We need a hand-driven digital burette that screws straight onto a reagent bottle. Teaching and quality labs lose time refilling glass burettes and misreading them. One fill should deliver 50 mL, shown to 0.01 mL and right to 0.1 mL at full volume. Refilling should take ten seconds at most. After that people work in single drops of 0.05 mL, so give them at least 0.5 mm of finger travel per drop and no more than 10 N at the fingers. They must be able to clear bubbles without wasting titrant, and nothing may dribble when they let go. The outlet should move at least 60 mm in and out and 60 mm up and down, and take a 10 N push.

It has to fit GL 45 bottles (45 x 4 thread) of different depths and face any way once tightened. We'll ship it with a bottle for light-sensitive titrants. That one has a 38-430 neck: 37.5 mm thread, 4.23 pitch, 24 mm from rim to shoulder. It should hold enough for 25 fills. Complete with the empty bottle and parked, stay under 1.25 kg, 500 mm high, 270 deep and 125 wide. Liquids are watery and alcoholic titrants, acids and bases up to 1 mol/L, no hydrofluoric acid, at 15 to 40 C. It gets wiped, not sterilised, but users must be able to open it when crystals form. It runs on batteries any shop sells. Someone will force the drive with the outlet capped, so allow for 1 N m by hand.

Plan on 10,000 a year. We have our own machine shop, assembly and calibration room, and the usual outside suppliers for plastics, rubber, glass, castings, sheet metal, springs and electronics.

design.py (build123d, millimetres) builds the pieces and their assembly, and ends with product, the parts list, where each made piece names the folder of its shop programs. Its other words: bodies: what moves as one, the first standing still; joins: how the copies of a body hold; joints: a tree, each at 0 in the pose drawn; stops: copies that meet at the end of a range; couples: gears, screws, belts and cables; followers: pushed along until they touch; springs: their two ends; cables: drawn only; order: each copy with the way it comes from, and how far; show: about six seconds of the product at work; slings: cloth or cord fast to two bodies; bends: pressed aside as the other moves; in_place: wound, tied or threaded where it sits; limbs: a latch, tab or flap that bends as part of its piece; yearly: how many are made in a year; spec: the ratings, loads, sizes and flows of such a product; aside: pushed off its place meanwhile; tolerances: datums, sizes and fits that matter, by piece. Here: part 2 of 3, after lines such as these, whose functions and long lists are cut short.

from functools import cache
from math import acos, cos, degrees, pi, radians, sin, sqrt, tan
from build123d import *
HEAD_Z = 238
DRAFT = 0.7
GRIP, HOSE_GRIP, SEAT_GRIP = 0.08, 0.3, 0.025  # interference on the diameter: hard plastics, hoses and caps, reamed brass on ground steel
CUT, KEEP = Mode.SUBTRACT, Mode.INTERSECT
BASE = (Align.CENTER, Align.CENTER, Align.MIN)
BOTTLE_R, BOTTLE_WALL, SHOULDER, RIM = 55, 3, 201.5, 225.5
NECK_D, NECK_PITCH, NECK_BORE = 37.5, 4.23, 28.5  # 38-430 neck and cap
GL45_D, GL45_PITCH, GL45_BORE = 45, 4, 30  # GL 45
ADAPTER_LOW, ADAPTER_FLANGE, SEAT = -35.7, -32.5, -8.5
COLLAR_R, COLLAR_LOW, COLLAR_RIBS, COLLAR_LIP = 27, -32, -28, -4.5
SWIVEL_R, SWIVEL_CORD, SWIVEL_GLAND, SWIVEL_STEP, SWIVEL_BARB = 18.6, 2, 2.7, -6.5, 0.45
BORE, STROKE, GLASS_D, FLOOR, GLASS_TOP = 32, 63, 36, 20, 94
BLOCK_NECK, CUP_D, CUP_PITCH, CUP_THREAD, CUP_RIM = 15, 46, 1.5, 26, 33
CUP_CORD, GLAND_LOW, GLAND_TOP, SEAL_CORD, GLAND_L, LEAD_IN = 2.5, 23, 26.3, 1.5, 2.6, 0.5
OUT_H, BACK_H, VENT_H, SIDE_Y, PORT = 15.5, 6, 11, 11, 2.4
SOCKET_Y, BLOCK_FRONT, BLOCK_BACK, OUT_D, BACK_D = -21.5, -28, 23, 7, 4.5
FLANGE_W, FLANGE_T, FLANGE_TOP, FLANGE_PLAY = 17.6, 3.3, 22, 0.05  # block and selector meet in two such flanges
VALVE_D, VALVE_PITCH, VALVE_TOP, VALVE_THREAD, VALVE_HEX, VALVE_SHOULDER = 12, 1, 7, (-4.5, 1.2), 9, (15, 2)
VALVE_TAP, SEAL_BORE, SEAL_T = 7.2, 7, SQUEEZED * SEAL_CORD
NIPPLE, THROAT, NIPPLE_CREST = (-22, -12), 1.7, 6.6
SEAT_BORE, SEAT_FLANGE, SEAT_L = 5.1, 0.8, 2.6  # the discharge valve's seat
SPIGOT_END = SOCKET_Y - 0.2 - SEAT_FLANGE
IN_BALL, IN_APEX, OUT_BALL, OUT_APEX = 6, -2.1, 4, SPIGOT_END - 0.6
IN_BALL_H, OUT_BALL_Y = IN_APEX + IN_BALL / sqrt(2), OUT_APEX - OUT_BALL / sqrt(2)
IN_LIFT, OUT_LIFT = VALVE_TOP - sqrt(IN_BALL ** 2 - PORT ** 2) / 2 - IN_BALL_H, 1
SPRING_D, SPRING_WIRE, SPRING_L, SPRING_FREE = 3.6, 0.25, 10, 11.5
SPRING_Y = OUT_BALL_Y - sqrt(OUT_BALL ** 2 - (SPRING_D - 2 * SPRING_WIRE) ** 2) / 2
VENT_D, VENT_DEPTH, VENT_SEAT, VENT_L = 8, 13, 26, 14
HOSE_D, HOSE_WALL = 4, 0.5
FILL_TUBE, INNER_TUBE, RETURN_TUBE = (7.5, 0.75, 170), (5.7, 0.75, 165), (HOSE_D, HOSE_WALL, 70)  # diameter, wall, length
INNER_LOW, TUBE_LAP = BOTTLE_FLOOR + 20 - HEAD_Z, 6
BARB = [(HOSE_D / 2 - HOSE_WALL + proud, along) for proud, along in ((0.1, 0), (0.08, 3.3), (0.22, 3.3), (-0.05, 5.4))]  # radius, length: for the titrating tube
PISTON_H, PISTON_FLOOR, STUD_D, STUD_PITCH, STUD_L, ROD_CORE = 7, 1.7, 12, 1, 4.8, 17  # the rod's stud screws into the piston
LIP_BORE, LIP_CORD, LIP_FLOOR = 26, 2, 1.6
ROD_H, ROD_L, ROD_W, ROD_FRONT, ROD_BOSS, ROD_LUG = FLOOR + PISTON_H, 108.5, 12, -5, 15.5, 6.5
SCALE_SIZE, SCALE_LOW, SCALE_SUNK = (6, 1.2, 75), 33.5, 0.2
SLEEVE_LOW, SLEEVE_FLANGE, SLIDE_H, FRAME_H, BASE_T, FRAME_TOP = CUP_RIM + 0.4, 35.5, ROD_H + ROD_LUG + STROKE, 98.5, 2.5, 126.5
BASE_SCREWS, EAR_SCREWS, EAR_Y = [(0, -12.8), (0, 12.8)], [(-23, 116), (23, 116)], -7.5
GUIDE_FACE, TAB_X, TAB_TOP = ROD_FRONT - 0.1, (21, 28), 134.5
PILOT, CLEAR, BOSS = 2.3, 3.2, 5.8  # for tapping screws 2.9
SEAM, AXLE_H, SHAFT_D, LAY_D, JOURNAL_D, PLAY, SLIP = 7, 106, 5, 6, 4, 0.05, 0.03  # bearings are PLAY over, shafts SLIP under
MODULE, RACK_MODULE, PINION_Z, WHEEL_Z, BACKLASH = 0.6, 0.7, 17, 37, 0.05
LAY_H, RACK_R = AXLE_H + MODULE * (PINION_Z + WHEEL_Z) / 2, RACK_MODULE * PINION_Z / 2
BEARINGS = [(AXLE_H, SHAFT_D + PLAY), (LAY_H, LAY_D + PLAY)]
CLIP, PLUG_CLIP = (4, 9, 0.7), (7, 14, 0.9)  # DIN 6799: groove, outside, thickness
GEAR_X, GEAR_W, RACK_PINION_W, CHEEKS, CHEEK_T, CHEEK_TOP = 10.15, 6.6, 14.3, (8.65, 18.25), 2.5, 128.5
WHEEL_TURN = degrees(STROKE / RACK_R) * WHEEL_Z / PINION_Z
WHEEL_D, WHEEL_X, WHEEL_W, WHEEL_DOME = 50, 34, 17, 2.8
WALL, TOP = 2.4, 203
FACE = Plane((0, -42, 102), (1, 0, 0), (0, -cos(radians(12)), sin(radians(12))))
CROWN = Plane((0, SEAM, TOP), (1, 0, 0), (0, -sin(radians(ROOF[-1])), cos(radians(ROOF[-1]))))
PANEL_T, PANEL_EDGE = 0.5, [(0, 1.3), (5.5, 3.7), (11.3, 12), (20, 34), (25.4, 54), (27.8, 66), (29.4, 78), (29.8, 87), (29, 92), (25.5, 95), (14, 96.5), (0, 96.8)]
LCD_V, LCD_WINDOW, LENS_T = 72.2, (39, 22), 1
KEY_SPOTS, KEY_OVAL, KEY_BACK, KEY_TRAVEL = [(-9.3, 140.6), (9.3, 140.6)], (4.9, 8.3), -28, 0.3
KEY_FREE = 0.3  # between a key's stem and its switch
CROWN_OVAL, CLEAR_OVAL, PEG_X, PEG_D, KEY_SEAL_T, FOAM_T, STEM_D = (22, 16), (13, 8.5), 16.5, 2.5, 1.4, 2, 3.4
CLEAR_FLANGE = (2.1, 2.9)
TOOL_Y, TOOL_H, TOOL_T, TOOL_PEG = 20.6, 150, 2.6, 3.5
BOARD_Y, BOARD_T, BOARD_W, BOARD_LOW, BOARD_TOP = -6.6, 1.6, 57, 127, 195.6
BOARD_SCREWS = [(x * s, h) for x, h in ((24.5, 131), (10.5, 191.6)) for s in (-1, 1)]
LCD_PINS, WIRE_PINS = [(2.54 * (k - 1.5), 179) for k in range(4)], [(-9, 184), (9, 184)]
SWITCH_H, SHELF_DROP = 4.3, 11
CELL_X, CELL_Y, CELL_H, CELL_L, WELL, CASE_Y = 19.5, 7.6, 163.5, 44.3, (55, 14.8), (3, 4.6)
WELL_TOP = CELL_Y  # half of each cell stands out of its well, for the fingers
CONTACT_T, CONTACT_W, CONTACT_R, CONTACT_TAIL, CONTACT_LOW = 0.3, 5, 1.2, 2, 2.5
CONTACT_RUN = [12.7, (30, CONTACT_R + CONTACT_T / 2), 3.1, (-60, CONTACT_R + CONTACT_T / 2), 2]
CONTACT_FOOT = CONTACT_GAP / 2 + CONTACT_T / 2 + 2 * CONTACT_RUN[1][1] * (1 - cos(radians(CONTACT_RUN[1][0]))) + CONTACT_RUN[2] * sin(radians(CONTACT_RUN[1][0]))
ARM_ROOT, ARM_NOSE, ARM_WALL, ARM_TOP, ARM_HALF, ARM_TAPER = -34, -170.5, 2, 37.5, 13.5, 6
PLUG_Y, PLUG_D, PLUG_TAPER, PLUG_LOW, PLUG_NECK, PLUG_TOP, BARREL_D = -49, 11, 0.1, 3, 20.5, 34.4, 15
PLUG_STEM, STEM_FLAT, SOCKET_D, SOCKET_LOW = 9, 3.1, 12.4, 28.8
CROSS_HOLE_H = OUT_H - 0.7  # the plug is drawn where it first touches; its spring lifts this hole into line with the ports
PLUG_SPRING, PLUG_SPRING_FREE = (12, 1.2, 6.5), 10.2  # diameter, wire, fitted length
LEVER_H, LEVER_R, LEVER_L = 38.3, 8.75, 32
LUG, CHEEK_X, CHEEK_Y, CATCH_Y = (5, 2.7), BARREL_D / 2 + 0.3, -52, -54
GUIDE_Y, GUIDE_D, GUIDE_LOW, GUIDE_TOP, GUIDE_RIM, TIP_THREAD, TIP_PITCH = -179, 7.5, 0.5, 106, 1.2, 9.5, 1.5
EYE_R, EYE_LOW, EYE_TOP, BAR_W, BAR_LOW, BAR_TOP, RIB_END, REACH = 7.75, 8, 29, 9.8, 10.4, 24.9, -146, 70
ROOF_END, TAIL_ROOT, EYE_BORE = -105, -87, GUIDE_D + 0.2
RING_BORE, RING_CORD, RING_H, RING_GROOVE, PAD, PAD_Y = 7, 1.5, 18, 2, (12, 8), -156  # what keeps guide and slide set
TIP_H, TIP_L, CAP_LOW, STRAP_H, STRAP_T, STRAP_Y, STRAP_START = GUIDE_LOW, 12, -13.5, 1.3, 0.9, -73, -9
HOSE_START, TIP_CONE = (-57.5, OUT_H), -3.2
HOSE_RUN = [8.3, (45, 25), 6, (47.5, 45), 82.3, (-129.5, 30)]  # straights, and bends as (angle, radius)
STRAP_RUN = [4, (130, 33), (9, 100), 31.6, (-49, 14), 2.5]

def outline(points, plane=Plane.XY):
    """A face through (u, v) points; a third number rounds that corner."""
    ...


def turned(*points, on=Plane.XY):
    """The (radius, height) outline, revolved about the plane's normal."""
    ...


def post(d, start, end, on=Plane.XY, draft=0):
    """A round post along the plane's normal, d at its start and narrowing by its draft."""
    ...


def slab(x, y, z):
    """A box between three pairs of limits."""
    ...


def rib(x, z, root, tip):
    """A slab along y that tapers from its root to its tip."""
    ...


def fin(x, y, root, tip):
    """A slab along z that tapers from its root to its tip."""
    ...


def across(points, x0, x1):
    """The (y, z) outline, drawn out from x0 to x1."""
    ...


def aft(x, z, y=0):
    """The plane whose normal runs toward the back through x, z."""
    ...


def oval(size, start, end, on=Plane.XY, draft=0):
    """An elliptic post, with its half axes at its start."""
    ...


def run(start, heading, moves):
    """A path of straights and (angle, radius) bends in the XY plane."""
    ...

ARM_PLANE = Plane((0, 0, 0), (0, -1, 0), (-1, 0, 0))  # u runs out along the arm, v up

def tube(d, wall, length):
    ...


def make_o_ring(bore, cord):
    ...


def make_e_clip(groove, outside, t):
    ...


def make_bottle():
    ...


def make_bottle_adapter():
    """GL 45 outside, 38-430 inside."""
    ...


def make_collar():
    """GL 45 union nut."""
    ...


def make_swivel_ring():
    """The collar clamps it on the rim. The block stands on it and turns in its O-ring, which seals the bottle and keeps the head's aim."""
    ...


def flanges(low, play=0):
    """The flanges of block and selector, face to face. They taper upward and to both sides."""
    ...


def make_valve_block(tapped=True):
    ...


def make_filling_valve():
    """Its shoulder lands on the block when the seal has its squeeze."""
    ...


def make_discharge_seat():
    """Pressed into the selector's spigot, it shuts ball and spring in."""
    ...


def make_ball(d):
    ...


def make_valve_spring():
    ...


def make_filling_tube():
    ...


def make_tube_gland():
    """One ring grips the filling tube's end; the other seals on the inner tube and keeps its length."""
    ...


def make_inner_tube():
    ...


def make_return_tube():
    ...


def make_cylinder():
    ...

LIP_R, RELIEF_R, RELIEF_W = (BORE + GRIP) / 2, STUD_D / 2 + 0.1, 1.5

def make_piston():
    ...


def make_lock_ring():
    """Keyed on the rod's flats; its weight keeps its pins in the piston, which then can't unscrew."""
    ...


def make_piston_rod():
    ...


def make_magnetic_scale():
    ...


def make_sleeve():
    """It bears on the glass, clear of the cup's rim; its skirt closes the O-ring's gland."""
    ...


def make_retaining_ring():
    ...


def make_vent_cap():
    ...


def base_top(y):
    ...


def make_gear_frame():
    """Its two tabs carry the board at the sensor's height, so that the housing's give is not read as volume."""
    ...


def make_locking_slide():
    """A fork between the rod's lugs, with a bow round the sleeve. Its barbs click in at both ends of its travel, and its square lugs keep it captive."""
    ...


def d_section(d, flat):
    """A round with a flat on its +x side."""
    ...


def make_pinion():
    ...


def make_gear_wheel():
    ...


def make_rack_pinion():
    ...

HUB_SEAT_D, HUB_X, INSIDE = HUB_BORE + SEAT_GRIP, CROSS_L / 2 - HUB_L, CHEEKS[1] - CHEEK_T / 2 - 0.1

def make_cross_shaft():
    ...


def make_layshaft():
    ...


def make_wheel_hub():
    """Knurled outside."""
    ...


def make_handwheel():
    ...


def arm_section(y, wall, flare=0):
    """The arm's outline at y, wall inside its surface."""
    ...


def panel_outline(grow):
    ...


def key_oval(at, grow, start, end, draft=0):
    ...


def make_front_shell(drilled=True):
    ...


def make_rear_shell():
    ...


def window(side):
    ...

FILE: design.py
def make_front_window():
    return window(-1)


def make_rear_window():
    return window(1)


def make_front_panel():
    with BuildPart() as part:
        with BuildSketch():
            add(panel_outline(0))
            with Locations((0, LCD_V)):
                RectangleRounded(*LCD_WINDOW, 1.5, mode=CUT)
            with Locations(*[(x, (h - FACE.origin.Z) / FACE.y_dir.Z + 0.05) for x, h in KEY_SPOTS]):
                Ellipse(KEY_OVAL[0] + 1.6, KEY_OVAL[1] + 1.9, mode=CUT)
        extrude(amount=PANEL_T)
    return part.part


def make_display_lens():
    with BuildPart() as part:
        with BuildSketch():
            RectangleRounded(LCD_WINDOW[0] + 2.6, LCD_WINDOW[1] + 2.6, 1.5)
        extrude(amount=LENS_T)
    return part.part


def make_key():
    at, tip = (0, KEY_SPOTS[0][1]), BOARD_Y - BOARD_T - SWITCH_H - KEY_FREE
    with BuildPart() as part:
        add(key_oval(at, 0.1, KEY_BACK, -40, DRAFT).split(FACE.offset(1.4), Keep.BOTTOM))
        add(key_oval(at, 1.2, KEY_BACK, KEY_BACK + 1.2))
        add(key_oval(at, -1.2, KEY_BACK + 1.2, -40, DRAFT).split(FACE.offset(-0.1), Keep.BOTTOM), mode=CUT)
        add(post(STEM_D, -34.5, tip, aft(*at), DRAFT))
    return part.part


def make_key_seal():
    """The bezel squeezes its rim; the clear key's lip stands in it and is returned by it."""
    with BuildPart() as part:
        with BuildSketch():
            Ellipse(*CROWN_OVAL)
            Ellipse(*(a - 3 for a in CLEAR_OVAL), mode=CUT)
            with GridLocations(2 * PEG_X, 0, 2, 1):
                Circle(PEG_D / 2 + 0.85, mode=CUT)
        extrude(amount=FOAM_T)
    return part.part


def make_key_bezel():
    with BuildPart() as part:
        for z, less in ((0, 0.6), (1.2, 1), (2.6, 4)):
            with BuildSketch(Plane.XY.offset(KEY_SEAL_T + z)):
                Ellipse(*(a - less for a in CROWN_OVAL))
        loft()
        add([oval([a + 0.2 for a in CLEAR_OVAL], 0, 6), oval([a + 1.2 for a in CLEAR_OVAL], 0, CLEAR_FLANGE[1])], mode=CUT)
        for x in (-PEG_X, PEG_X):  # pegs, whose shoulders set the seal's squeeze
            add([post(PEG_D - 0.1, -2.2, 0, Plane((x, 0, 0))), post(PEG_D + 1.5, 0, KEY_SEAL_T + 0.5, Plane((x, 0, 0)))])
    return part.part


def make_clear_key():
    with BuildPart() as part:
        add(oval([a + 1 for a in CLEAR_OVAL], *CLEAR_FLANGE))
        add(oval(CLEAR_OVAL, KEY_SEAL_T, KEY_SEAL_T + 2.9))
        fillet(part.faces().sort_by(Axis.Z)[-1].edges(), 0.8)
        add(oval([a - 0.9 for a in CLEAR_OVAL], 0, KEY_SEAL_T + 1.4), mode=CUT)
        add(post(STEM_D, KEY_SEAL_T + 1.6, SWITCH_H + KEY_FREE - SHELF_DROP, draft=DRAFT))
    return part.part


def make_service_tool():
    """The jaw turns the retaining ring, the socket the filling valve."""
    with BuildPart() as part:
        with BuildSketch(Plane.XZ):
            with Locations((0, -66)):
                Circle(32)
                Circle(25.4, mode=CUT)
                with PolarLocations(25.45, 5, 66, 60):
                    Circle(0.6)
            with Locations((0, -36)):
                Rectangle(34, 22, mode=KEEP)
            with Locations((0, -13)):
                RectangleRounded(13, 48, 2)
            Circle(TOOL_PEG / 2, mode=CUT)
        extrude(amount=TOOL_T / 2, both=True)
        add(turned((0, 6), (1.2, 6), (5.4, 10), (6.3, 22), (6.3, 30), (0, 30)))
        add(tool_socket(), mode=CUT)
    return part.part


def tool_socket():
    hexagon = [Vector((VALVE_HEX + 0.3) / sqrt(3), 0).rotate(Axis.Z, 60 * k) for k in range(6)]
    return Solid.make_loft([Wire.make_polygon([p * f + (0, 0, z) for p in hexagon]) for z, f in ((23, 1), (31, 1.02))], True).fuse(post(7.2, 24, 11.5, draft=DRAFT))


# ---------------------------------------------------------------- electronics

CONTACTS = [(x, CELL_H + s * CONTACT_FOOT) for x in (-CELL_X, CELL_X) for s in (-1, 1)]
CONTACT_HOLE, PIN_HOLE = CONTACT_TAIL + 0.1, 1


def make_board():
    with BuildPart() as part:
        with BuildSketch():
            with Locations((0, (BOARD_LOW + BOARD_TOP) / 2)):
                Rectangle(BOARD_W, BOARD_TOP - BOARD_LOW)
            chamfer(vertices().group_by(Axis.Y)[-1], 5)
            for spots, d in ((BOARD_SCREWS, CLEAR), (CONTACTS, CONTACT_HOLE), (LCD_PINS + WIRE_PINS, PIN_HOLE)):
                with Locations(*spots):
                    Circle(d / 2, mode=CUT)
        extrude(amount=BOARD_T)
    return part.part


def make_display():
    """Four-digit LCD module on a pin header."""
    front, h = BOARD_Y - BOARD_T, LCD_PINS[0][1]
    with BuildPart() as part:
        with BuildSketch(FACE.offset(-WALL - 0.5)), Locations((0, LCD_V)):
            Rectangle(46, 27)
        extrude(amount=-4.5)
        add(slab((-5.1, 5.1), (front, -20), (h - 1.25, h + 1.25)))
        add([post(0.8, front, BOARD_Y + 0.3, aft(*at)) for at in LCD_PINS])
    return part.part


def make_switch():
    with BuildPart() as part:
        Box(6, 6, 3.5, align=BASE)
        add(post(3.6, 2.5 - KEY_TRAVEL, 4), mode=CUT)
    return part.part


def make_switch_button():
    with BuildPart() as part:
        add(post(3.5, 2.5, SWITCH_H))
    return part.part


def make_contact():
    """Stands in the board, backed by a rib of the case. Drawn free: the cell bends it back by about 1."""
    path = Plane((0, 0, 0), (0, 0, 1), (0, 1, 0)) * run((-CONTACT_LOW, 0), 0, CONTACT_RUN)
    with BuildPart() as part:
        with BuildSketch(Plane.XY.offset(-CONTACT_LOW)):
            Rectangle(CONTACT_T, CONTACT_W)
        sweep(path=path)
        add([slab((-1, 1), (s * CONTACT_TAIL / 2, s * 5), (-3, 0)) for s in (-1, 1)], mode=CUT)
    return part.part


def make_cell():
    with BuildPart() as part:
        add([post(10.3, 0, CELL_L - 1.2), post(3.7, 0, CELL_L)])
    return part.part


def well(x, grow, start, end, draft=0):
    """A cell well's outline, grown on all sides, from y = start to end."""
    ends = [(y, grow - abs(y - start) * tan(radians(draft))) for y in (start, end)]
    corners = lambda e: [(x + u * (WELL[1] / 2 + e), CELL_H + v * (WELL[0] / 2 + e), 6 + e) for u, v in ((-1, -1), (1, -1), (1, 1), (-1, 1))]
    return Solid.make_loft([outline(corners(e), Plane.XZ.offset(-y)).outer_wire() for y, e in ends], True)


def make_battery_case():
    plate = [(-14, 137), (14, 137), (20.8, 134), (20.8, 127.5, 1), (28.2, 127.5, 2), (28.2, 190, 4), (15, BOARD_TOP, 3)]
    with BuildPart() as part:
        add(Solid.extrude(outline(plate[1:] + [(-u, *rest) for u, *rest in plate[:0:-1]], Plane.XZ.offset(-CASE_Y[1])), (0, CASE_Y[0] - CASE_Y[1], 0)))
        add(slab((-6.5, 6.5), (0, 9), (TOP - SHELF_DROP - 1, TOP)), mode=CUT)
        add(CROWN * slab((-5, 5), (-5.2, 4), (-SHELF_DROP - 1.6, -SHELF_DROP)))  # shelf of the clear switch
        add(across([(CASE_Y[1], TOP - SHELF_DROP - 9), (SEAM + 4.5, TOP - SHELF_DROP - 1), (CASE_Y[1], TOP - SHELF_DROP - 1.5)], -0.7, 0.7) & rib((-0.7, 0.7), (0, TOP), CASE_Y[1], 13))
        for x in (-CELL_X, CELL_X):
            add([well(x, 0, CASE_Y[0], BOARD_Y, DRAFT), well(x, 0, CASE_Y[0], WELL_TOP)])
            add(well(x, -1.5, WELL_TOP, BOARD_Y, DRAFT), mode=CUT)
            for h in (CELL_H - 12, CELL_H + 12):  # saddles
                add(rib((x - 6.5, x + 6.5), (h - 0.75, h + 0.75), BOARD_Y, CELL_Y - 3) - post(10.6, h - 1, h + 1, Plane((x, CELL_Y, 0))))
            for s in (-1, 1):  # backs of the contacts
                add(rib((x - 0.75, x + 0.75), (CELL_H + s * (CONTACT_FOOT + CONTACT_T / 2 + 0.05), CELL_H + s * (WELL[0] / 2 - 1)), BOARD_Y, BOARD_Y + 2.5))
        for at, y in zip(BOARD_SCREWS, (GUIDE_FACE, GUIDE_FACE, BOARD_Y, BOARD_Y)):
            add(post(6.2, CASE_Y[0], y, aft(*at), DRAFT))
            add(post(CLEAR - 0.1, y, CASE_Y[1], aft(*at), -DRAFT), mode=CUT)
        add([post(2, *CASE_Y, aft(*at)) for at in WIRE_PINS], mode=CUT)
    return part.part


def make_battery_cover():
    ceiling = CELL_Y + 5.3
    with BuildPart() as part:
        add(well(0, 1, WELL_TOP - 2.6, ceiling + 1.4, DRAFT))
        add([well(0, -HOSE_GRIP / 2, 0, WELL_TOP), well(0, -0.8, WELL_TOP, ceiling, DRAFT)], mode=CUT)  # its skirt is stretched over the well
        add(rib((-0.7, 0.7), (CELL_H - 20, CELL_H + 20), ceiling + 1.4, ceiling + 4))
    return part.part


# ---------------------------------------------------------------- arm

def plug_r(h):
    return (PLUG_D - PLUG_TAPER * (h - PLUG_LOW)) / 2


def selector_cores(stock=0):
    """The selector's passages, by the side on which they open. The plug's taper is moulded with stock, and bored."""
    seat, r = SPRING_Y - SPRING_L, SEAT_BORE / 2
    valve = [(r, 0), (r, OUT_BALL_Y - 3), (SPRING_D / 2 + 0.3, OUT_BALL_Y - 4), (SPRING_D / 2 + 0.22, seat), (PORT / 2, seat), (PORT / 2, PLUG_Y)]
    return {"bottom": [turned((0, 0), (plug_r(0) - stock, 0), (plug_r(PLUG_NECK) - stock, PLUG_NECK), (0, PLUG_NECK), on=Plane((0, PLUG_Y, 0)))],
            "back": [turned((0, 0), *valve, (0, PLUG_Y), on=aft(0, OUT_H)), post(PORT + 0.6, 0, PLUG_Y, aft(0, BACK_H), 0.5)],
            "front": [post(1.7, -65, PLUG_Y, aft(0, OUT_H), DRAFT)]}


def make_selector_body(stock=0):
    """Its flange closes both glands of the block."""
    with BuildPart() as part:
        add(post(BARREL_D, PLUG_LOW, PLUG_NECK, Plane((0, PLUG_Y, 0))))
        add(flanges(1) & slab((-20, 20), (-40, BLOCK_FRONT), (0, 30)))
        for h, d, end in ((OUT_H, OUT_D, HOSE_START[0]), (BACK_H, BACK_D, PLUG_Y)):  # spigot and tube
            add(turned((0, SPIGOT_END), (d / 2 - 0.2, SPIGOT_END), (d / 2, SPIGOT_END - 0.7), (d / 2, BLOCK_FRONT), (d / 2 + 0.4, BLOCK_FRONT), (d / 2 + 0.4, end), (0, end), on=aft(0, h)))
        add(turned((0, 0), *BARB, (0, BARB[-1][1]), on=Plane((0, *HOSE_START), z_dir=(0, -1, 0))))
        add(slab((-1, 1), (BLOCK_FRONT, PLUG_Y), (BACK_H, OUT_H)))
        for passages in selector_cores(stock).values():
            add(passages, mode=CUT)
    return part.part


def holder_openings():
    """Cutters for the grooves that take the flanges, and for the selector's tubes."""
    return [flanges(0, FLANGE_PLAY), fin((-4.4, 4.4), (ARM_ROOT - 1, BLOCK_FRONT), 0, FLANGE_TOP - 1.5), fin((-6.5, 6.5), (BLOCK_FRONT, SOCKET_Y), 0, 30) - fin((-9, 9), (-40, BLOCK_FRONT + FLANGE_T), FLANGE_TOP, 31)]


def make_arm_holder():
    """It drops over both flanges and locks the selector to the block; its cheeks carry the arm. The head's nose keeps it down."""
    half, inside = ARM_HALF - ARM_WALL - 0.1, ARM_WALL + 0.1
    spigot = Solid.make_loft([arm_section(y, inside) for y in (ARM_ROOT, CHEEK_Y)], True)
    catch = across([(ARM_ROOT, 2.6), (CATCH_Y, 2.85), (CATCH_Y, 2.05), (CATCH_Y - 0.8, 2.05), (CATCH_Y - 3, 3.1), (CATCH_Y - 3, 8), (ARM_ROOT, 8)], -11, 11)
    with BuildPart() as part:
        add(Solid.extrude(Face(arm_section(ARM_ROOT, inside)), (0, 2.6, 0)))
        add(rib((-half, half), (1, FLANGE_TOP + 2.5), ARM_ROOT, BLOCK_FRONT + FLANGE_T + 2.1))
        add(holder_openings(), mode=CUT)
        for s in (-1, 1):
            add([spigot & rib((s * CHEEK_X, s * 14), (10, 40), ARM_ROOT, CHEEK_Y), catch & rib((s * CHEEK_X, s * 10.4), (0, 6.4), ARM_ROOT, CATCH_Y - 3)])
    return part.part


GROOVE_D, GROOVE_DEPTH = 2.5, 2
PLUG = [(PLUG_STEM / 2 - 0.4, PLUG_TOP), (PLUG_STEM / 2, PLUG_TOP - 0.4), (PLUG_STEM / 2, PLUG_NECK + 0.5), (plug_r(PLUG_NECK), PLUG_NECK), (PLUG_D / 2, PLUG_LOW)]
PLUG_CLIP_H, PLUG_CLIP_W = PLUG_NECK + PLUG_SPRING[2], PLUG_CLIP[2] + 0.05


def make_selector_plug():
    """A taper of 1 in 10, which its spring draws up into the body as it wears or creeps.

    The cross hole leads to the tip; a quarter turn brings the groove round, which leads back to the bottle. The flat takes the lever one way only.
    """
    with BuildPart() as part:
        add(turned((0, PLUG_TOP), *PLUG, (0, PLUG_LOW)))
        add(Pos(0, 0, PLUG_CLIP_H - 0.05) * tube(PLUG_CLIP[0] + 4, 2, PLUG_CLIP_W), mode=CUT)
        add([post(PORT, -7, 7, aft(0, CROSS_HOLE_H)), slab((STEM_FLAT, 9), (-9, 9), (SOCKET_LOW, PLUG_TOP))], mode=CUT)
        with BuildSketch(Plane.YZ.offset(plug_r(OUT_H) - GROOVE_DEPTH)), Locations((0, (OUT_H + BACK_H) / 2)):
            SlotCenterToCenter(OUT_H - BACK_H, GROOVE_D, rotation=90)
        extrude(amount=4, mode=CUT)
    return part.part


def make_plug_spring():
    return tube(*PLUG_SPRING)


def make_lever():
    top = LEVER_H + 11
    with BuildPart() as part:
        add(turned((0, LEVER_H), (LEVER_R, LEVER_H), (LEVER_R - 0.1, LEVER_H + 2.5), (LEVER_R - 1, LEVER_H + 4), (LEVER_R - 1.4, top, 1.6), (0, top)))
        with BuildSketch(Plane.XY.offset(LEVER_H + 3.6)):
            add(outline([(-2.1, -3), (-1.7, -LEVER_L, 1.5), (1.7, -LEVER_L, 1.5), (2.1, -3)]))
        extrude(amount=8.6, taper=2)
        fillet(part.faces().sort_by(Axis.Z)[-1].edges(), 1)
        add(across([(-6, LEVER_H), (-LEVER_R - 0.1, LEVER_H), (-LEVER_R - 0.6, LEVER_H + 3.7), (-6, LEVER_H + 3.7)], -1.9, 1.9))
        add(post(SOCKET_D, LEVER_H, SOCKET_LOW + 0.2, draft=DRAFT))  # socket for the plug's stem
        bore = [(SOCKET_LOW, GRIP / 2), (PLUG_TOP - 3, -GRIP), (PLUG_TOP, -GRIP), (top - 2.4, -0.6)]  # it grips at the stem's end
        add(Solid.make_loft([Pos(0, 0, h) * d_section(PLUG_STEM + e, STEM_FLAT + e / 2).faces()[0].outer_wire() for h, e in bore], True), mode=CUT)
        with BuildSketch(Plane.XY.offset(LEVER_H)), Locations((0, LEVER_R - 2.3)):  # stop lug
            Rectangle(*LUG)
        add(extrude(amount=-3, taper=DRAFT, mode=Mode.PRIVATE) & post(2 * LEVER_R - 1.7, LEVER_H, LEVER_H - 3, draft=DRAFT))
    return part.part


@cache
def arm_body(wall):
    past = wall / 4
    return Solid.make_loft([arm_section(ARM_ROOT + past + (ARM_NOSE - ARM_ROOT - 2 * past) * k / 16, wall) for k in range(17)])


def arm_openings():
    """Cutters for the holes in the arm's top and in its underside."""
    lug = LUG[0] / 2 + 0.03
    stop = Pos(0, PLUG_Y) * (post(2 * LEVER_R - 1.5, 33.5, 60) & slab((-9, lug), (-lug, 9), (0, 60)))
    strap = Solid.extrude(outline([(x, y, 1.9) for x, y in ((-2, STRAP_Y + 3), (-2, STRAP_Y - REACH - 2.5), (2, STRAP_Y - REACH - 2.5), (2, STRAP_Y + 3))], Plane.XY.offset(-20)), (0, 0, 28.5))
    hose = Solid.extrude(outline([(-2.3, -97, 2.2), (2.3, -97, 2.2), (2.3, -85.5, 2.2), (-2.3, -85.5, 2.2)], Plane.XY.offset(25.5)), (0, 0, 35))
    return {"top": [post(SOCKET_D + 0.5, 32.5, 60, Plane((0, PLUG_Y, 0))), stop, hose],
            "bottom": [strap, *(slab((s * 7.5, s * 10.35), (CATCH_Y - 3.3, CATCH_Y + 0.25), (-20, 3.5)) for s in (-1, 1))]}


def make_arm():
    with BuildPart() as part:
        add(arm_body(0))
        add(post(2 * LEVER_R + 1.2, ARM_TOP - 2.5, LEVER_H - 0.1, Plane((0, PLUG_Y, 0)), 8))
        add(arm_body(ARM_WALL), mode=CUT)
        for s in (-1, 1):  # ribs that carry and guide the slide
            side = rib((s * (BAR_W / 2 + 0.05), s * 12), (BAR_LOW + 0.6, BAR_LOW + 3.3), ARM_NOSE, RIB_END)
            floor = rib((s * 2.8, s * 4.6), (0, BAR_LOW), ARM_NOSE, RIB_END)
            add([side & arm_body(ARM_WALL / 2), floor & arm_body(ARM_WALL / 2)])
        for cutters in arm_openings().values():
            add(cutters, mode=CUT)
    return part.part


def make_slide(machined=True):
    half, tail = BAR_W / 2, RIB_END + REACH
    channel = lambda e, low: outline([(e - half, low), (half - e, low), (half - e - 0.18, BAR_TOP - e, 1.6 - e / 2), (e - half + 0.18, BAR_TOP - e, 1.6 - e / 2)], Plane.XZ)
    with BuildPart() as part:
        add(Solid.extrude(Pos(0, GUIDE_Y) * channel(0, BAR_LOW), (0, tail + 3 - GUIDE_Y, 0)))
        room = Solid.extrude(Pos(0, GUIDE_Y) * channel(1.5, BAR_LOW - 1), (0, 120, 0))
        add(room & across([(GUIDE_Y + EYE_R, 0), (ROOF_END, 0), (ROOF_END, 30), (GUIDE_Y + EYE_R + 0.6, 30)], -6, 6), mode=CUT)
        add(across([(tail + 1, 30), (tail + 3, BAR_LOW + 3), (tail + 3, 30)], -6, 6), mode=CUT)
        trough = outline([(-3.35, BAR_LOW + 1.5), (3.35, BAR_LOW + 1.5), (3.6, 30), (-3.6, 30)], Plane.XZ.offset(-ROOF_END))  # the tube rises through it
        add([Solid.extrude(trough, (0, 50, 0)), slab((-3.35, 3.35), (TAIL_ROOT, 0), (0, BAR_LOW + 2))], mode=CUT)  # two sprung tails
        for s in (-1, 1):
            barb = [(half - 1, tail), (half + 0.9, tail), (half + 0.9, tail + 0.5), (half - 0.2, tail + 3), (half - 1, tail + 3)]
            add(Solid.extrude(outline([(s * u, v) for u, v in barb], Plane.XY.offset(BAR_LOW)), (0, 0, 3)))
        add(across([(TAIL_ROOT - 4, BAR_LOW), (STRAP_Y + 2.4, BAR_LOW), (STRAP_Y + 2.4, BAR_LOW + 1.5), (STRAP_Y - 2.4, BAR_LOW + 1.5), (TAIL_ROOT, BAR_LOW + 2.9), (TAIL_ROOT - 4, BAR_LOW + 1)], -2.3, 2.3))
        add(post(2.4, BAR_LOW, BAR_LOW + 2, Plane((0, STRAP_Y, 0))), mode=CUT)  # the strap travels on this tongue
        eye = Plane((0, GUIDE_Y, 0))
        add(turned((0, EYE_LOW), (EYE_R - 0.1, EYE_LOW, 0.8), (EYE_R, BAR_LOW), (EYE_R - 0.2, EYE_TOP - 2, 1.5), (GUIDE_D / 2 + 1.2, EYE_TOP), (0, EYE_TOP), on=eye))
        if machined:
            add([post(EYE_BORE, 0, 40, eye), post(RING_BORE + 2 * RING_CORD, RING_H - RING_GROOVE / 2, RING_H + RING_GROOVE / 2, eye)], mode=CUT)
        else:
            add(post(EYE_BORE - 0.15, EYE_TOP, EYE_LOW, eye, 0.55), mode=CUT)
    return part.part


def make_friction_pad():
    with BuildPart() as part:
        with BuildSketch():
            RectangleRounded(*PAD, 1.5)
        extrude(amount=FOAM_T)
    return part.part


def make_guide(flared=True):
    """It goes up through the eye, whose underside stops its threaded head; its rim is then flared hot, as the lower stop."""
    r, middle, bore, mouth, head = GUIDE_D / 2, (GUIDE_LOW + GUIDE_TOP) / 2, (HOSE_D - HOSE_GRIP) / 2, HOSE_D / 2 + 0.4, TIP_THREAD / 2
    rim = [(r, GUIDE_TOP - GUIDE_RIM), (r + 0.5, GUIDE_TOP - GUIDE_RIM), (r + 0.45, GUIDE_TOP), (mouth, GUIDE_TOP)] if flared else [(r, GUIDE_TOP + 0.55), (mouth, GUIDE_TOP + 0.55)]
    with BuildPart() as part:
        add(turned((mouth, GUIDE_LOW), (head, GUIDE_LOW), (head, EYE_LOW), (r, EYE_LOW), *rim, (bore, middle + 1.5), (bore, middle - 1.5)))
    return part.part


def hose_run():
    """The loop, closed by a bend that ends plumb in the guide."""
    end = run((-HOSE_START[0], HOSE_START[1]), 0, HOSE_RUN) @ 1
    turn = 90 + sum(move[0] for move in HOSE_RUN if isinstance(move, tuple))
    r = (-GUIDE_Y - end.X) / (1 - cos(radians(turn)))
    return [*HOSE_RUN, (-turn, r), end.Y - r * sin(radians(turn)) - TIP_H]


def make_titrating_tube():
    path = ARM_PLANE * run((-HOSE_START[0], HOSE_START[1]), 0, hose_run())
    with BuildPart() as part:
        with BuildSketch(Plane(path @ 0, z_dir=path % 0)):
            Circle(HOSE_D / 2)
            Circle(HOSE_D / 2 - HOSE_WALL, mode=CUT)
        sweep(path=path)
    return part.part


def make_tip():
    """Barbed into the tube; its flange takes the cap's thrust to the guide."""
    with BuildPart() as part:
        add(turned((0.45, -TIP_L), (1, -TIP_L), (1.35, 0.6 - TIP_L), (HOSE_D / 2, TIP_CONE), (HOSE_D / 2 + 1.15, TIP_CONE + 2.3), (3.7, TIP_CONE + 2.3), (3.75, 0), *BARB, (0.6, BARB[-1][1])))
    return part.part


def make_tip_cap():
    """It seats and seals on the cone of the tip's flange, clear of the thin end."""
    low, high, floor = STRAP_H - STRAP_T / 2 - 0.1, STRAP_H + STRAP_T / 2 + 0.1, TIP_H - TIP_L - 0.3
    seat = [(HOSE_D / 2 + (z - TIP_CONE) / 2 - GRIP / 2, TIP_H + z) for z in (-1.1, TIP_CONE + 0.2)]
    with BuildPart() as part:
        add(turned((0, CAP_LOW), (3, CAP_LOW, 0.8), (3.2, -4.5, 1), (6.6, low - 1.2), (6.6, low - 0.1), (6.1, low), (6.1, high), (7.8, high + 0.3, 0.8), (7.6, 4.8, 1), (6.4, 5.6), (6.2, EYE_LOW - 0.3),
                   (TIP_THREAD / 2, EYE_LOW - 0.3), (TIP_THREAD / 2, TIP_H - 1.1), *seat, (1.6, floor), (0, floor)))
    return part.part


def make_strap():
    floor, start = BAR_LOW, STRAP_START
    path = ARM_PLANE * run((-STRAP_Y, start), -90, STRAP_RUN)
    anchor = Plane((0, STRAP_Y, 0))
    with BuildPart() as part:
        with BuildSketch(anchor.offset(start)):
            Rectangle(3, STRAP_T)
        sweep(path=path)
        add(Solid.make_loft([Pos(0, STRAP_Y, z) * Wire.make_ellipse(a, b) for z, a, b in ((start - 1, 1.6, 0.55), (0.6, 4.4, 1.7))], True))
        add(turned((0, 0), (1.6, 0), (1.6, floor), (1.15, floor), (1.15, floor + 1.6), (1.7, floor + 1.6), (1.7, floor + 1.9), (0.9, floor + 2.9), (0, floor + 2.9), on=anchor))
        add(Pos(0, GUIDE_Y, STRAP_H - STRAP_T / 2) * tube(15.8, 1.7, STRAP_T))
    return part.part


if __name__ == "__main__":
    head = Pos(0, 0, HEAD_Z)
    along_x = lambda x, h, turn=0: head * Pos(x, SEAM, h) * Plane.YZ.location * Rot(0, 0, turn)
    backward = lambda x, y, h: head * aft(x, h, y).location
    forward = lambda x, y, h: head * Plane.XZ.offset(-y).location * Pos(x, h)
    crown, face = head * CROWN.location, head * FACE.location
    taper = ARM_TAPER / (ARM_ROOT - ARM_NOSE)
    arm_flank = lambda s: Plane((s * (ARM_HALF - ARM_WALL - taper * (ARM_ROOT - PAD_Y)), PAD_Y, RING_H), (s * taper, 1, 0), (-s, taper, 0)).location
    switches = [*(forward(x, BOARD_Y - BOARD_T, h) for x, h in KEY_SPOTS), crown * Pos(0, 0, -SHELF_DROP)]

    def screw(length):
        """Pan-head tapping screw, 2.9."""
        with BuildPart() as part:
            add(turned((0, -length), (0.3, -length), (1.45, 2.3 - length), (1.45, 0), (2.75, 0), (2.75, 1.4), (1.8, 2.4), (0, 2.4)))
            add([slab((-a, a), (-b, b), (1, 3)) for a, b in ((1.4, 0.35), (0.35, 1.4))], mode=CUT)
        return part.part

    short_screw, long_screw, handwheel, key, switch, button = screw(9.5), screw(19), make_handwheel(), make_key(), make_switch(), make_switch_button()
    contact, cell, cover, pad, hub = make_contact(), make_cell(), make_battery_cover(), make_friction_pad(), make_wheel_hub()
    clip, cross = make_e_clip(*CLIP), 90 + 90 / PINION_Z
    assembly = Compound(children=[
        Location() * make_bottle(),  # Bottle-1
        head * make_bottle_adapter(),  # Bottle adapter-1
        head * make_collar(),  # Collar-1
        head * make_swivel_ring(),  # Swivel ring-1
        head * Pos(0, 0, (-LEAD_IN - SWIVEL_GLAND) / 2) * make_o_ring(2 * BLOCK_NECK, SWIVEL_CORD),  # Swivel seal-1
        head * make_valve_block(),  # Valve block-1
        head * make_filling_valve(),  # Filling valve-1
        head * Pos(0, 0, VALVE_TOP + SEAL_T / 2) * make_o_ring(SEAL_BORE, SEAL_CORD),  # Valve seal-1
        backward(0, BLOCK_FRONT + (LEAD_IN + GLAND_L) / 2, OUT_H) * make_o_ring(OUT_D, SEAL_CORD),  # Discharge seal-1
        backward(0, BLOCK_FRONT + (LEAD_IN + GLAND_L) / 2, BACK_H) * make_o_ring(BACK_D, SEAL_CORD),  # Return seal-1
        head * Pos(0, 0, (GLAND_LOW + GLAND_TOP) / 2) * make_o_ring(GLASS_D, CUP_CORD),  # Cylinder seal-1
        head * Pos(0, 0, IN_BALL_H) * make_ball(IN_BALL),  # Inlet ball-1
        forward(0, SPIGOT_END, OUT_H) * make_discharge_seat(),  # Discharge seat-1
        head * Pos(0, OUT_BALL_Y, OUT_H) * make_ball(OUT_BALL),  # Discharge ball-1
        forward(0, SPRING_Y, OUT_H) * make_valve_spring(),  # Valve spring-1
        head * Pos(0, 0, NIPPLE[1] - FILL_TUBE[2]) * make_filling_tube(),  # Filling tube-1
        head * Pos(0, 0, NIPPLE[1] - FILL_TUBE[2]) * make_tube_gland(),  # Tube gland-1
        head * Pos(0, 0, INNER_LOW) * make_inner_tube(),  # Inner tube-1
        head * Pos(0, -SIDE_Y, -2 - RETURN_TUBE[2]) * make_return_tube(),  # Return tube-1
        head * Pos(0, 0, FLOOR) * make_cylinder(),  # Cylinder-1
        head * Pos(0, 0, FLOOR) * make_piston(),  # Piston-1
        head * Pos(0, 0, FLOOR + LIP_FLOOR + LIP_CORD / 2) * make_o_ring(LIP_BORE, LIP_CORD),  # Lip ring-1
        head * Pos(0, 0, ROD_H) * make_lock_ring(),  # Lock ring-1
        head * Pos(0, 0, ROD_H) * make_piston_rod(),  # Piston rod-1
        head * Pos(0, ROD_FRONT + SCALE_SUNK, ROD_H + SCALE_LOW) * make_magnetic_scale(),  # Magnetic scale-1
        head * make_sleeve(),  # Sleeve-1
        head * make_retaining_ring(),  # Retaining ring-1
        backward(0, VENT_SEAT, VENT_H) * make_vent_cap(),  # Vent cap-1
        head * make_gear_frame(),  # Gear frame-1

        head * Pos(0, 0, SLIDE_H) * make_locking_slide(),  # Locking slide-1
        along_x(0, AXLE_H, cross) * make_cross_shaft(),  # Cross shaft-1
        along_x(0, LAY_H) * make_layshaft(),  # Layshaft-1
        along_x(GEAR_X, AXLE_H, cross) * make_pinion(),  # Pinion-1
        along_x(GEAR_X, LAY_H) * make_gear_wheel(),  # Gear wheel-1
        along_x(-RACK_PINION_W / 2, LAY_H) * make_rack_pinion(),  # Rack pinion-1
        *[along_x(-INSIDE, h, 180) * clip for h, _ in BEARINGS],  # Shaft clip
        *[along_x(0, AXLE_H) * Rot(turn, 0, 0) * Pos(0, 0, HUB_X) * hub for turn in (0, 180)],  # Wheel hub
        *[along_x(0, AXLE_H) * Rot(turn, 0, 0) * Pos(0, 0, WHEEL_X) * handwheel for turn in (0, 180)],  # Handwheel
        *[head * Pos(x, y, base_top(y) + 0.02) * short_screw for x, y in BASE_SCREWS],  # Frame screw
        *[backward(x, GUIDE_FACE, h) * short_screw for x, h in EAR_SCREWS],  # Frame screw
        head * make_front_shell(),  # Front shell-1
        head * make_rear_shell(),  # Rear shell-1
        head * make_front_window(),  # Front window-1
        head * make_rear_window(),  # Rear window-1
        face * Pos(0, 0, -PANEL_T) * make_front_panel(),  # Front panel-1
        face * Pos(0, LCD_V, -PANEL_T - LENS_T) * make_display_lens(),  # Display lens-1
        *[head * Pos(x, 0) * key for x, _ in KEY_SPOTS],  # Key
        crown * make_key_seal(),  # Key seal-1
        crown * make_key_bezel(),  # Key bezel-1
        crown * make_clear_key(),  # Clear key-1
        head * Pos(0, TOOL_Y, TOOL_H) * make_service_tool(),  # Service tool-1
        forward(0, BOARD_Y, 0) * make_board(),  # Board-1
        head * make_display(),  # Display-1
        *[place * switch for place in switches],  # Switch
        *[place * button for place in switches],  # Switch button
        *[backward(x, BOARD_Y, h) * Rot(0, 0, 90 if h > CELL_H else -90) * contact for x, h in CONTACTS],  # Contact
        *[head * Pos(x, CELL_Y, CELL_H) * Rot(turn, 0, 0) * Pos(0, 0, -CELL_L / 2) * cell for x, turn in ((-CELL_X, 0), (CELL_X, 180))],  # Cell
        head * make_battery_case(),  # Battery case-1
        *[head * Pos(x, 0) * cover for x in (-CELL_X, CELL_X)],  # Battery cover
        *[backward(x, CASE_Y[1], h) * long_screw for x, h in BOARD_SCREWS],  # Case screw
        head * make_selector_body(),  # Selector body-1
        head * Pos(0, PLUG_Y) * make_selector_plug(),  # Selector plug-1
        head * Pos(0, PLUG_Y, PLUG_NECK) * make_plug_spring(),  # Plug spring-1
        head * Pos(0, PLUG_Y, PLUG_CLIP_H) * make_e_clip(*PLUG_CLIP),  # Plug clip-1
        head * make_arm_holder(),  # Arm holder-1
        head * Pos(0, PLUG_Y) * make_lever(),  # Lever-1
        head * make_arm(),  # Arm-1
        *[head * arm_flank(s) * pad for s in (-1, 1)],  # Friction pad
        head * make_slide(),  # Slide-1
        head * Pos(0, GUIDE_Y, RING_H) * make_o_ring(RING_BORE, RING_CORD),  # Friction ring-1
        head * Pos(0, GUIDE_Y) * make_guide(),  # Guide-1
        head * make_titrating_tube(),  # Titrating tube-1
        head * Pos(0, GUIDE_Y, TIP_H) * make_tip(),  # Tip-1
        head * Pos(0, GUIDE_Y) * make_tip_cap(),  # Tip cap-1
        head * make_strap(),  # Strap-1
    ])

GREY, NAVY, RED, BLACK, MILKY = "#d6d8e2 plastic", "#141a33 plastic", "#e01810 plastic", "#1c1c1e plastic", "#e8ecee plastic"


def thread(male, d, pitch, start, end):
    """A thread between two points, or two heights on the piece's axis."""
    start, end = (p if isinstance(p, tuple) else (0, 0, p) for p in (start, end))
    return {"male": male, "d": d, "pitch": pitch, "from": start, "to": end}


THREADS = {
    "Bottle": [thread(True, NECK_D, NECK_PITCH, RIM, RIM - 18)],
    "Bottle adapter": [thread(False, NECK_D, NECK_PITCH, ADAPTER_LOW + 1.2, RIM - HEAD_Z), thread(True, GL45_D, GL45_PITCH, SEAT - 1, ADAPTER_FLANGE)],
    "Collar": [thread(False, GL45_D, GL45_PITCH, COLLAR_LOW + 0.6, COLLAR_LIP - 1)],
    "Valve block": [thread(True, CUP_D, CUP_PITCH, CUP_RIM, CUP_THREAD), thread(False, VALVE_D, VALVE_PITCH, VALVE_THREAD[0], VALVE_THREAD[0] + VALVE_TAP),
                    thread(False, VENT_D, 1.25, (0, BLOCK_BACK, VENT_H), (0, BLOCK_BACK - VENT_DEPTH, VENT_H))],
    "Filling valve": [thread(True, VALVE_D, VALVE_PITCH, *VALVE_THREAD[::-1])],
    "Retaining ring": [thread(False, CUP_D, CUP_PITCH, CUP_THREAD - 0.5, SLEEVE_FLANGE)],
    "Vent cap": [thread(True, VENT_D, 1.25, 0.6 - VENT_L, 0)],
    "Piston": [thread(False, STUD_D, STUD_PITCH, PISTON_H, PISTON_FLOOR + RELIEF_W)],
    "Piston rod": [thread(True, STUD_D, STUD_PITCH, 0.6 - STUD_L, 0)],
    "Guide": [thread(True, TIP_THREAD, TIP_PITCH, GUIDE_LOW, EYE_LOW)],
    "Tip cap": [thread(False, TIP_THREAD, TIP_PITCH, EYE_LOW - 0.3, TIP_H - 1.1)]}
MADE = {
    "Bottle": ("amber glass", "amber glass"), "Bottle adapter": ("PP", GREY), "Collar": ("PP", NAVY), "Swivel ring": ("PP", MILKY),
    "Valve block": ("PFA", MILKY), "Filling valve": ("ETFE", MILKY), "Discharge seat": ("ETFE", MILKY), "Plug spring": ("stainless spring steel 301", "stainless steel"), "Arm holder": ("PP-GF30", GREY),
    "Filling tube": ("FEP", "clear"), "Tube gland": ("FEP", "clear"), "Inner tube": ("FEP", "clear"), "Return tube": ("FEP", "clear"), "Cylinder": ("borosilicate glass 3.3", "clear"),
    "Piston": ("PTFE", "white plastic"), "Lock ring": ("acetal (POM)", GREY), "Piston rod": ("PPS-GF40", BLACK), "Sleeve": ("PP-GF30", BLACK),
    "Retaining ring": ("PP-GF30", BLACK), "Vent cap": ("PP", NAVY), "Gear frame": ("PPS-GF40", BLACK), "Locking slide": ("acetal (POM)", "white plastic"),
    "Cross shaft": ("stainless steel 303", "stainless steel"), "Layshaft": ("stainless steel 303", "stainless steel"),
    "Pinion": ("stainless steel 303", "stainless steel"), "Gear wheel": ("brass C360", "brass"), "Rack pinion": ("brass C360", "brass"), "Wheel hub": ("brass C360", "brass"), "Handwheel": ("PP", NAVY),
    "Front shell": ("ASA", GREY), "Rear shell": ("ASA", GREY), "Front window": ("PMP", "clear"), "Rear window": ("PMP", "clear"),
    "Front panel": ("PET", NAVY), "Display lens": ("PET", "clear"), "Key": ("PP", NAVY), "Key seal": ("foam", "#141a33 rubber"), "Key bezel": ("ASA", GREY),
    "Clear key": ("PP", NAVY), "Service tool": ("PP-GF30", BLACK), "Board": ("FR4", "green"), "Contact": ("phosphor bronze", "nickel"),
    "Battery case": ("ABS", BLACK), "Battery cover": ("TPE", MILKY), "Selector body": ("PFA", MILKY), "Selector plug": ("PTFE", "white plastic"), "Lever": ("PP", RED),
    "Arm": ("ASA", GREY), "Friction pad": ("foam", "black rubber"), "Slide": ("PP", GREY), "Guide": ("PP-GF30", GREY), "Titrating tube": ("FEP", MILKY), "Tip": ("FEP", MILKY), "Tip cap": ("PP", RED), "Strap": ("TPE", GREY)}
PIECES = {name: {"folder": name.lower().replace(" ", "_"), "material": material, "finish": finish} | ({"threads": THREADS[name]} if name in THREADS else {})
          for name, (material, finish) in MADE.items()}
for name in ("Contact", "Strap", "Titrating tube", "Filling tube", "Inner tube", "Return tube"):
    PIECES[name]["flexible"] = True
PIECES["Guide"]["set"] = True
TACT = {"bought": "tact switch 6 x 6 x 4.3, 2.5 N, 12 V 50 mA", "finish": "black plastic", "material": "PA6", "grams": 0.2}
PIECES |= {
    "Inlet ball": {"bought": "precision glass ball 6", "finish": "clear", "material": "borosilicate glass 3.3", "grams": 0.25},
    "Discharge ball": {"bought": "precision glass ball 4", "finish": "clear", "material": "borosilicate glass 3.3", "grams": 0.075},
    "Valve spring": {"bought": f"compression spring, platinum-iridium 90/10, wire {SPRING_WIRE}, outside {SPRING_D}, free length {SPRING_FREE}, 11 coils, 0.08 N/mm",
                     "finish": "stainless steel", "material": "platinum-iridium", "grams": 0.15},
    "Shaft clip": {"bought": f"DIN6799 {CLIP[0]}", "finish": "stainless steel"}, "Plug clip": {"bought": f"DIN6799 {PLUG_CLIP[0]}", "finish": "stainless steel"},
    "Magnetic scale": {"bought": "self-adhesive magnetic scale tape, 2.5 mm poles", "finish": "#3a3330 plastic", "material": "ferrite", "grams": 2},
    "Display": {"bought": "4-digit LCD module, I2C, 3 V 0.1 mW", "finish": "#8d9684 plastic", "material": "glass", "grams": 9},
    "Switch": TACT, "Switch button": TACT | {"grams": 0.02}, "Cell": {"bought": "CELL AAA"},
    "Frame screw": {"bought": "TAPPING 2.9x9.5", "finish": "stainless steel"}, "Case screw": {"bought": "TAPPING 2.9x19", "finish": "stainless steel"}}
o_ring = lambda bore, cord, compound: {"bought": f"ORING {bore:g}x{cord:g}", "material": f"rubber {compound}"}
PIECES |= {"Friction ring": o_ring(RING_BORE, RING_CORD, "EPDM"), "Lip ring": o_ring(LIP_BORE, LIP_CORD, "FKM"), "Swivel seal": o_ring(2 * BLOCK_NECK, SWIVEL_CORD, "FKM"),
           "Valve seal": o_ring(SEAL_BORE, SEAL_CORD, "FFKM"), "Discharge seal": o_ring(OUT_D, SEAL_CORD, "FFKM"),
           "Return seal": o_ring(BACK_D, SEAL_CORD, "FFKM"), "Cylinder seal": o_ring(GLASS_D, CUP_CORD, "FFKM")}

X, Y, Z, LEFT, FRONT, DOWN = (1, 0, 0), (0, 1, 0), (0, 0, 1), (-1, 0, 0), (0, -1, 0), (0, 0, -1)
OUTWARD, UPWARD = tuple(FACE.z_dir), tuple(CROWN.z_dir)
at = lambda x, y, h: (x, y, HEAD_Z + h)
copies = lambda name, count: [f"{name}-{k + 1}" for k in range(count)]
ones = lambda *names: [f"{name}-1" for name in names]
joint = lambda name, kind, on, moves, place, axis, span, **more: {"name": name, "type": kind, "on": on, "moves": moves, "at": place, "axis": axis} | ({"range": span} if span else {}) | more
stop = lambda name, value, *pair: {"joint": name, "at": value, "between": [n + "-1" * (n in PIECES) for n in pair]}
put = lambda names, way, travel: {"put": [names] if isinstance(names, str) else names, "from": way, "travel": travel}
group = lambda name, first, *steps: {"group": name, "steps": [{"put": [first]}, *steps]}
TUBE_IN = NIPPLE[0] - INNER_LOW - INNER_TUBE[2]
DROP = GUIDE_TOP - GUIDE_RIM - EYE_TOP
EYE_GAP = ARM_NOSE - GUIDE_Y - EYE_R
CAP_OFF, COLLAR_OFF, KEY_STROKE = 6 * 360, 6 * 360, KEY_FREE + KEY_TRAVEL
KEYS = {"power": "Key-1", "pause": "Key-2", "clear": "Clear key-1"}
FINGERS = {"left finger": -1, "right finger": 1}
KEY_WAYS = [*((at(x, KEY_BACK, h), Y) for x, h in KEY_SPOTS), (at(0, SEAM, TOP), tuple(-CROWN.z_dir))]


def act(name, joint, start, end, grip, place, by, curve, hold="Bottle-1"):
    return {"act": name, "joint": joint, "from": start, "to": end, "grip": grip, "at": place, "hold": hold, "by": by, "curve": curve, "source": "worked"}


LIP, DOME = ones("Piston", "Cylinder"), [[0, 0.1], [KEY_FREE, 0.2], [KEY_FREE + 0.18, 2.5], [KEY_FREE + 0.26, 1.4], [KEY_STROKE, 3]]
WHEEL_GRIP = at(WHEEL_X + WHEEL_W / 2, SEAM, AXLE_H + WHEEL_D / 2)
ACTS = [
    act("screw cap", "collar", COLLAR_OFF, 0, "Collar-1", at(COLLAR_R, 0, -16), [ones("Swivel ring", "Bottle adapter")], [[COLLAR_OFF, 20], [30, 30], [0, 2000]]),
    act("swivel the head", "swivel", 0, 90, "Front shell-1", at(33, 0, 160), [ones("Swivel seal", "Swivel ring")], [[0, 25], [5, 21], [90, 21]]),
    act("key press", "power", 0, KEY_STROKE, "Key-1", at(KEY_SPOTS[0][0], -35, KEY_SPOTS[0][1]), ["the switch's dome"], DOME),
    act("turn the lever to recirculate", "lever", 0, 90, "Lever-1", at(0, PLUG_Y - LEVER_L + 4, LEVER_H + 8), ["Plug spring-1", ones("Selector plug", "Selector body")], [[0, 7.9], [5, 6.4], [88, 6.4], [90, 10]]),
    act("draw the slide out", "reach", 0, REACH, "Slide-1", at(EYE_R, GUIDE_Y, 18), [[pad, "Slide-1"] for pad in copies("Friction pad", 2)], [[0, 11], [1, 10], [REACH, 10]], "Arm-1"),
    act("lower the tip", "height", 0, DROP, "Guide-1", at(GUIDE_D / 2, GUIDE_Y, GUIDE_TOP - 10), [ones("Friction ring", "Guide")], [[0, 7], [1, 5.5], [DROP, 5.5]], "Slide-1"),
    act("screw cap", "cap", 0, CAP_OFF, "Tip cap-1", at(7.7, GUIDE_Y, 3.5), [ones("Tip cap", "Tip")], [[0, 50], [30, 5], [CAP_OFF, 3]], "Guide-1"),
    act("fill", "wheels", 0, WHEEL_TURN, "Handwheel-1", WHEEL_GRIP, [LIP, "suction"], [[0, 110], [20, 85], [WHEEL_TURN - 5, 85], [WHEEL_TURN, 200]]),
    act("key press", "clear", 0, KEY_STROKE, "Clear key-1", at(0, SEAM - 0.5, TOP + 4.3), [ones("Key seal", "Clear key"), "the switch's dome"], [[way, force + 1.2 + 2 * way] for way, force in DOME]),
    act("titrate", "wheels", WHEEL_TURN, 0, "Handwheel-1", WHEEL_GRIP, [LIP, "back pressure"], [[WHEEL_TURN, 135], [WHEEL_TURN - 20, 110], [5, 110], [0, 200]]),
    act("key press", "pause", 0, KEY_STROKE, "Key-2", at(KEY_SPOTS[1][0], -35, KEY_SPOTS[1][1]), ["the switch's dome"], DOME)]
INTAKE, PUMPING = at(0, 0, INNER_LOW + 2), {"wheels": 360, "inlet": IN_LIFT, "discharge": OUT_LIFT}
SPEC = {
    "mates": [["Collar-1", "GL45 cap"], ["Bottle adapter-1", "GL45 neck"], ["Bottle adapter-1", "38-430 cap"], ["Bottle-1", "38-430 neck"]],
    "wetted": ones("Bottle", "Inner tube", "Tube gland", "Filling tube", "Filling valve", "Inlet ball", "Valve seal", "Valve block", "Cylinder", "Cylinder seal", "Piston", "Discharge seat", "Discharge ball", "Valve spring",
                   "Discharge seal", "Return seal", "Selector body", "Selector plug", "Return tube", "Titrating tube", "Tip", "Tip cap"),
    "meets": ["water", "ethanol", "acid", "base"], "range_c": [15, 40], "bar": 0.5, "volts": 3, "size": [110, 242, 447], "grams": 1150,
    "work": [{"drive": "wheels", "by": "hand", "out": "piston", "travel": STROKE, "newtons": 40}],
    "loads": [{"in": "Cylinder-1", "bar": 5.5}, {"joint": "wheels", "newton_metres": 1}],  # a firm hand against a stop or the capped tip; more tips a full bottle
    "flows": [{"of": "water", "bar": 0.5, "in": INTAKE, "out": at(0, GUIDE_Y, TIP_H - TIP_L + 1), "open": PUMPING, "shut": PUMPING | {"lever": 90}, "bore": 1},
              {"of": "water", "bar": 0.5, "in": INTAKE, "out": at(0, -SIDE_Y, -RETURN_TUBE[2]), "open": PUMPING | {"lever": 90}, "bore": 1}],
    "acts": ACTS}

product = {
    "name": "Digital bottle-top burette, 50 mL",
    "yearly": 10000,
    "pieces": PIECES,
    "spec": SPEC,
    "tolerances": {  # the seat's press fit is the only seal round the discharge ball
        "Selector body": {"features": [{"at": (SEAT_BORE / 2, SPIGOT_END - SEAT_L / 2, OUT_H), "size": [-0.04, 0.04]}]},
        "Discharge seat": {"features": [{"at": ((SEAT_BORE + GRIP) / 2, 0, SEAT_L / 2), "size": [0, 0.08]}]}},
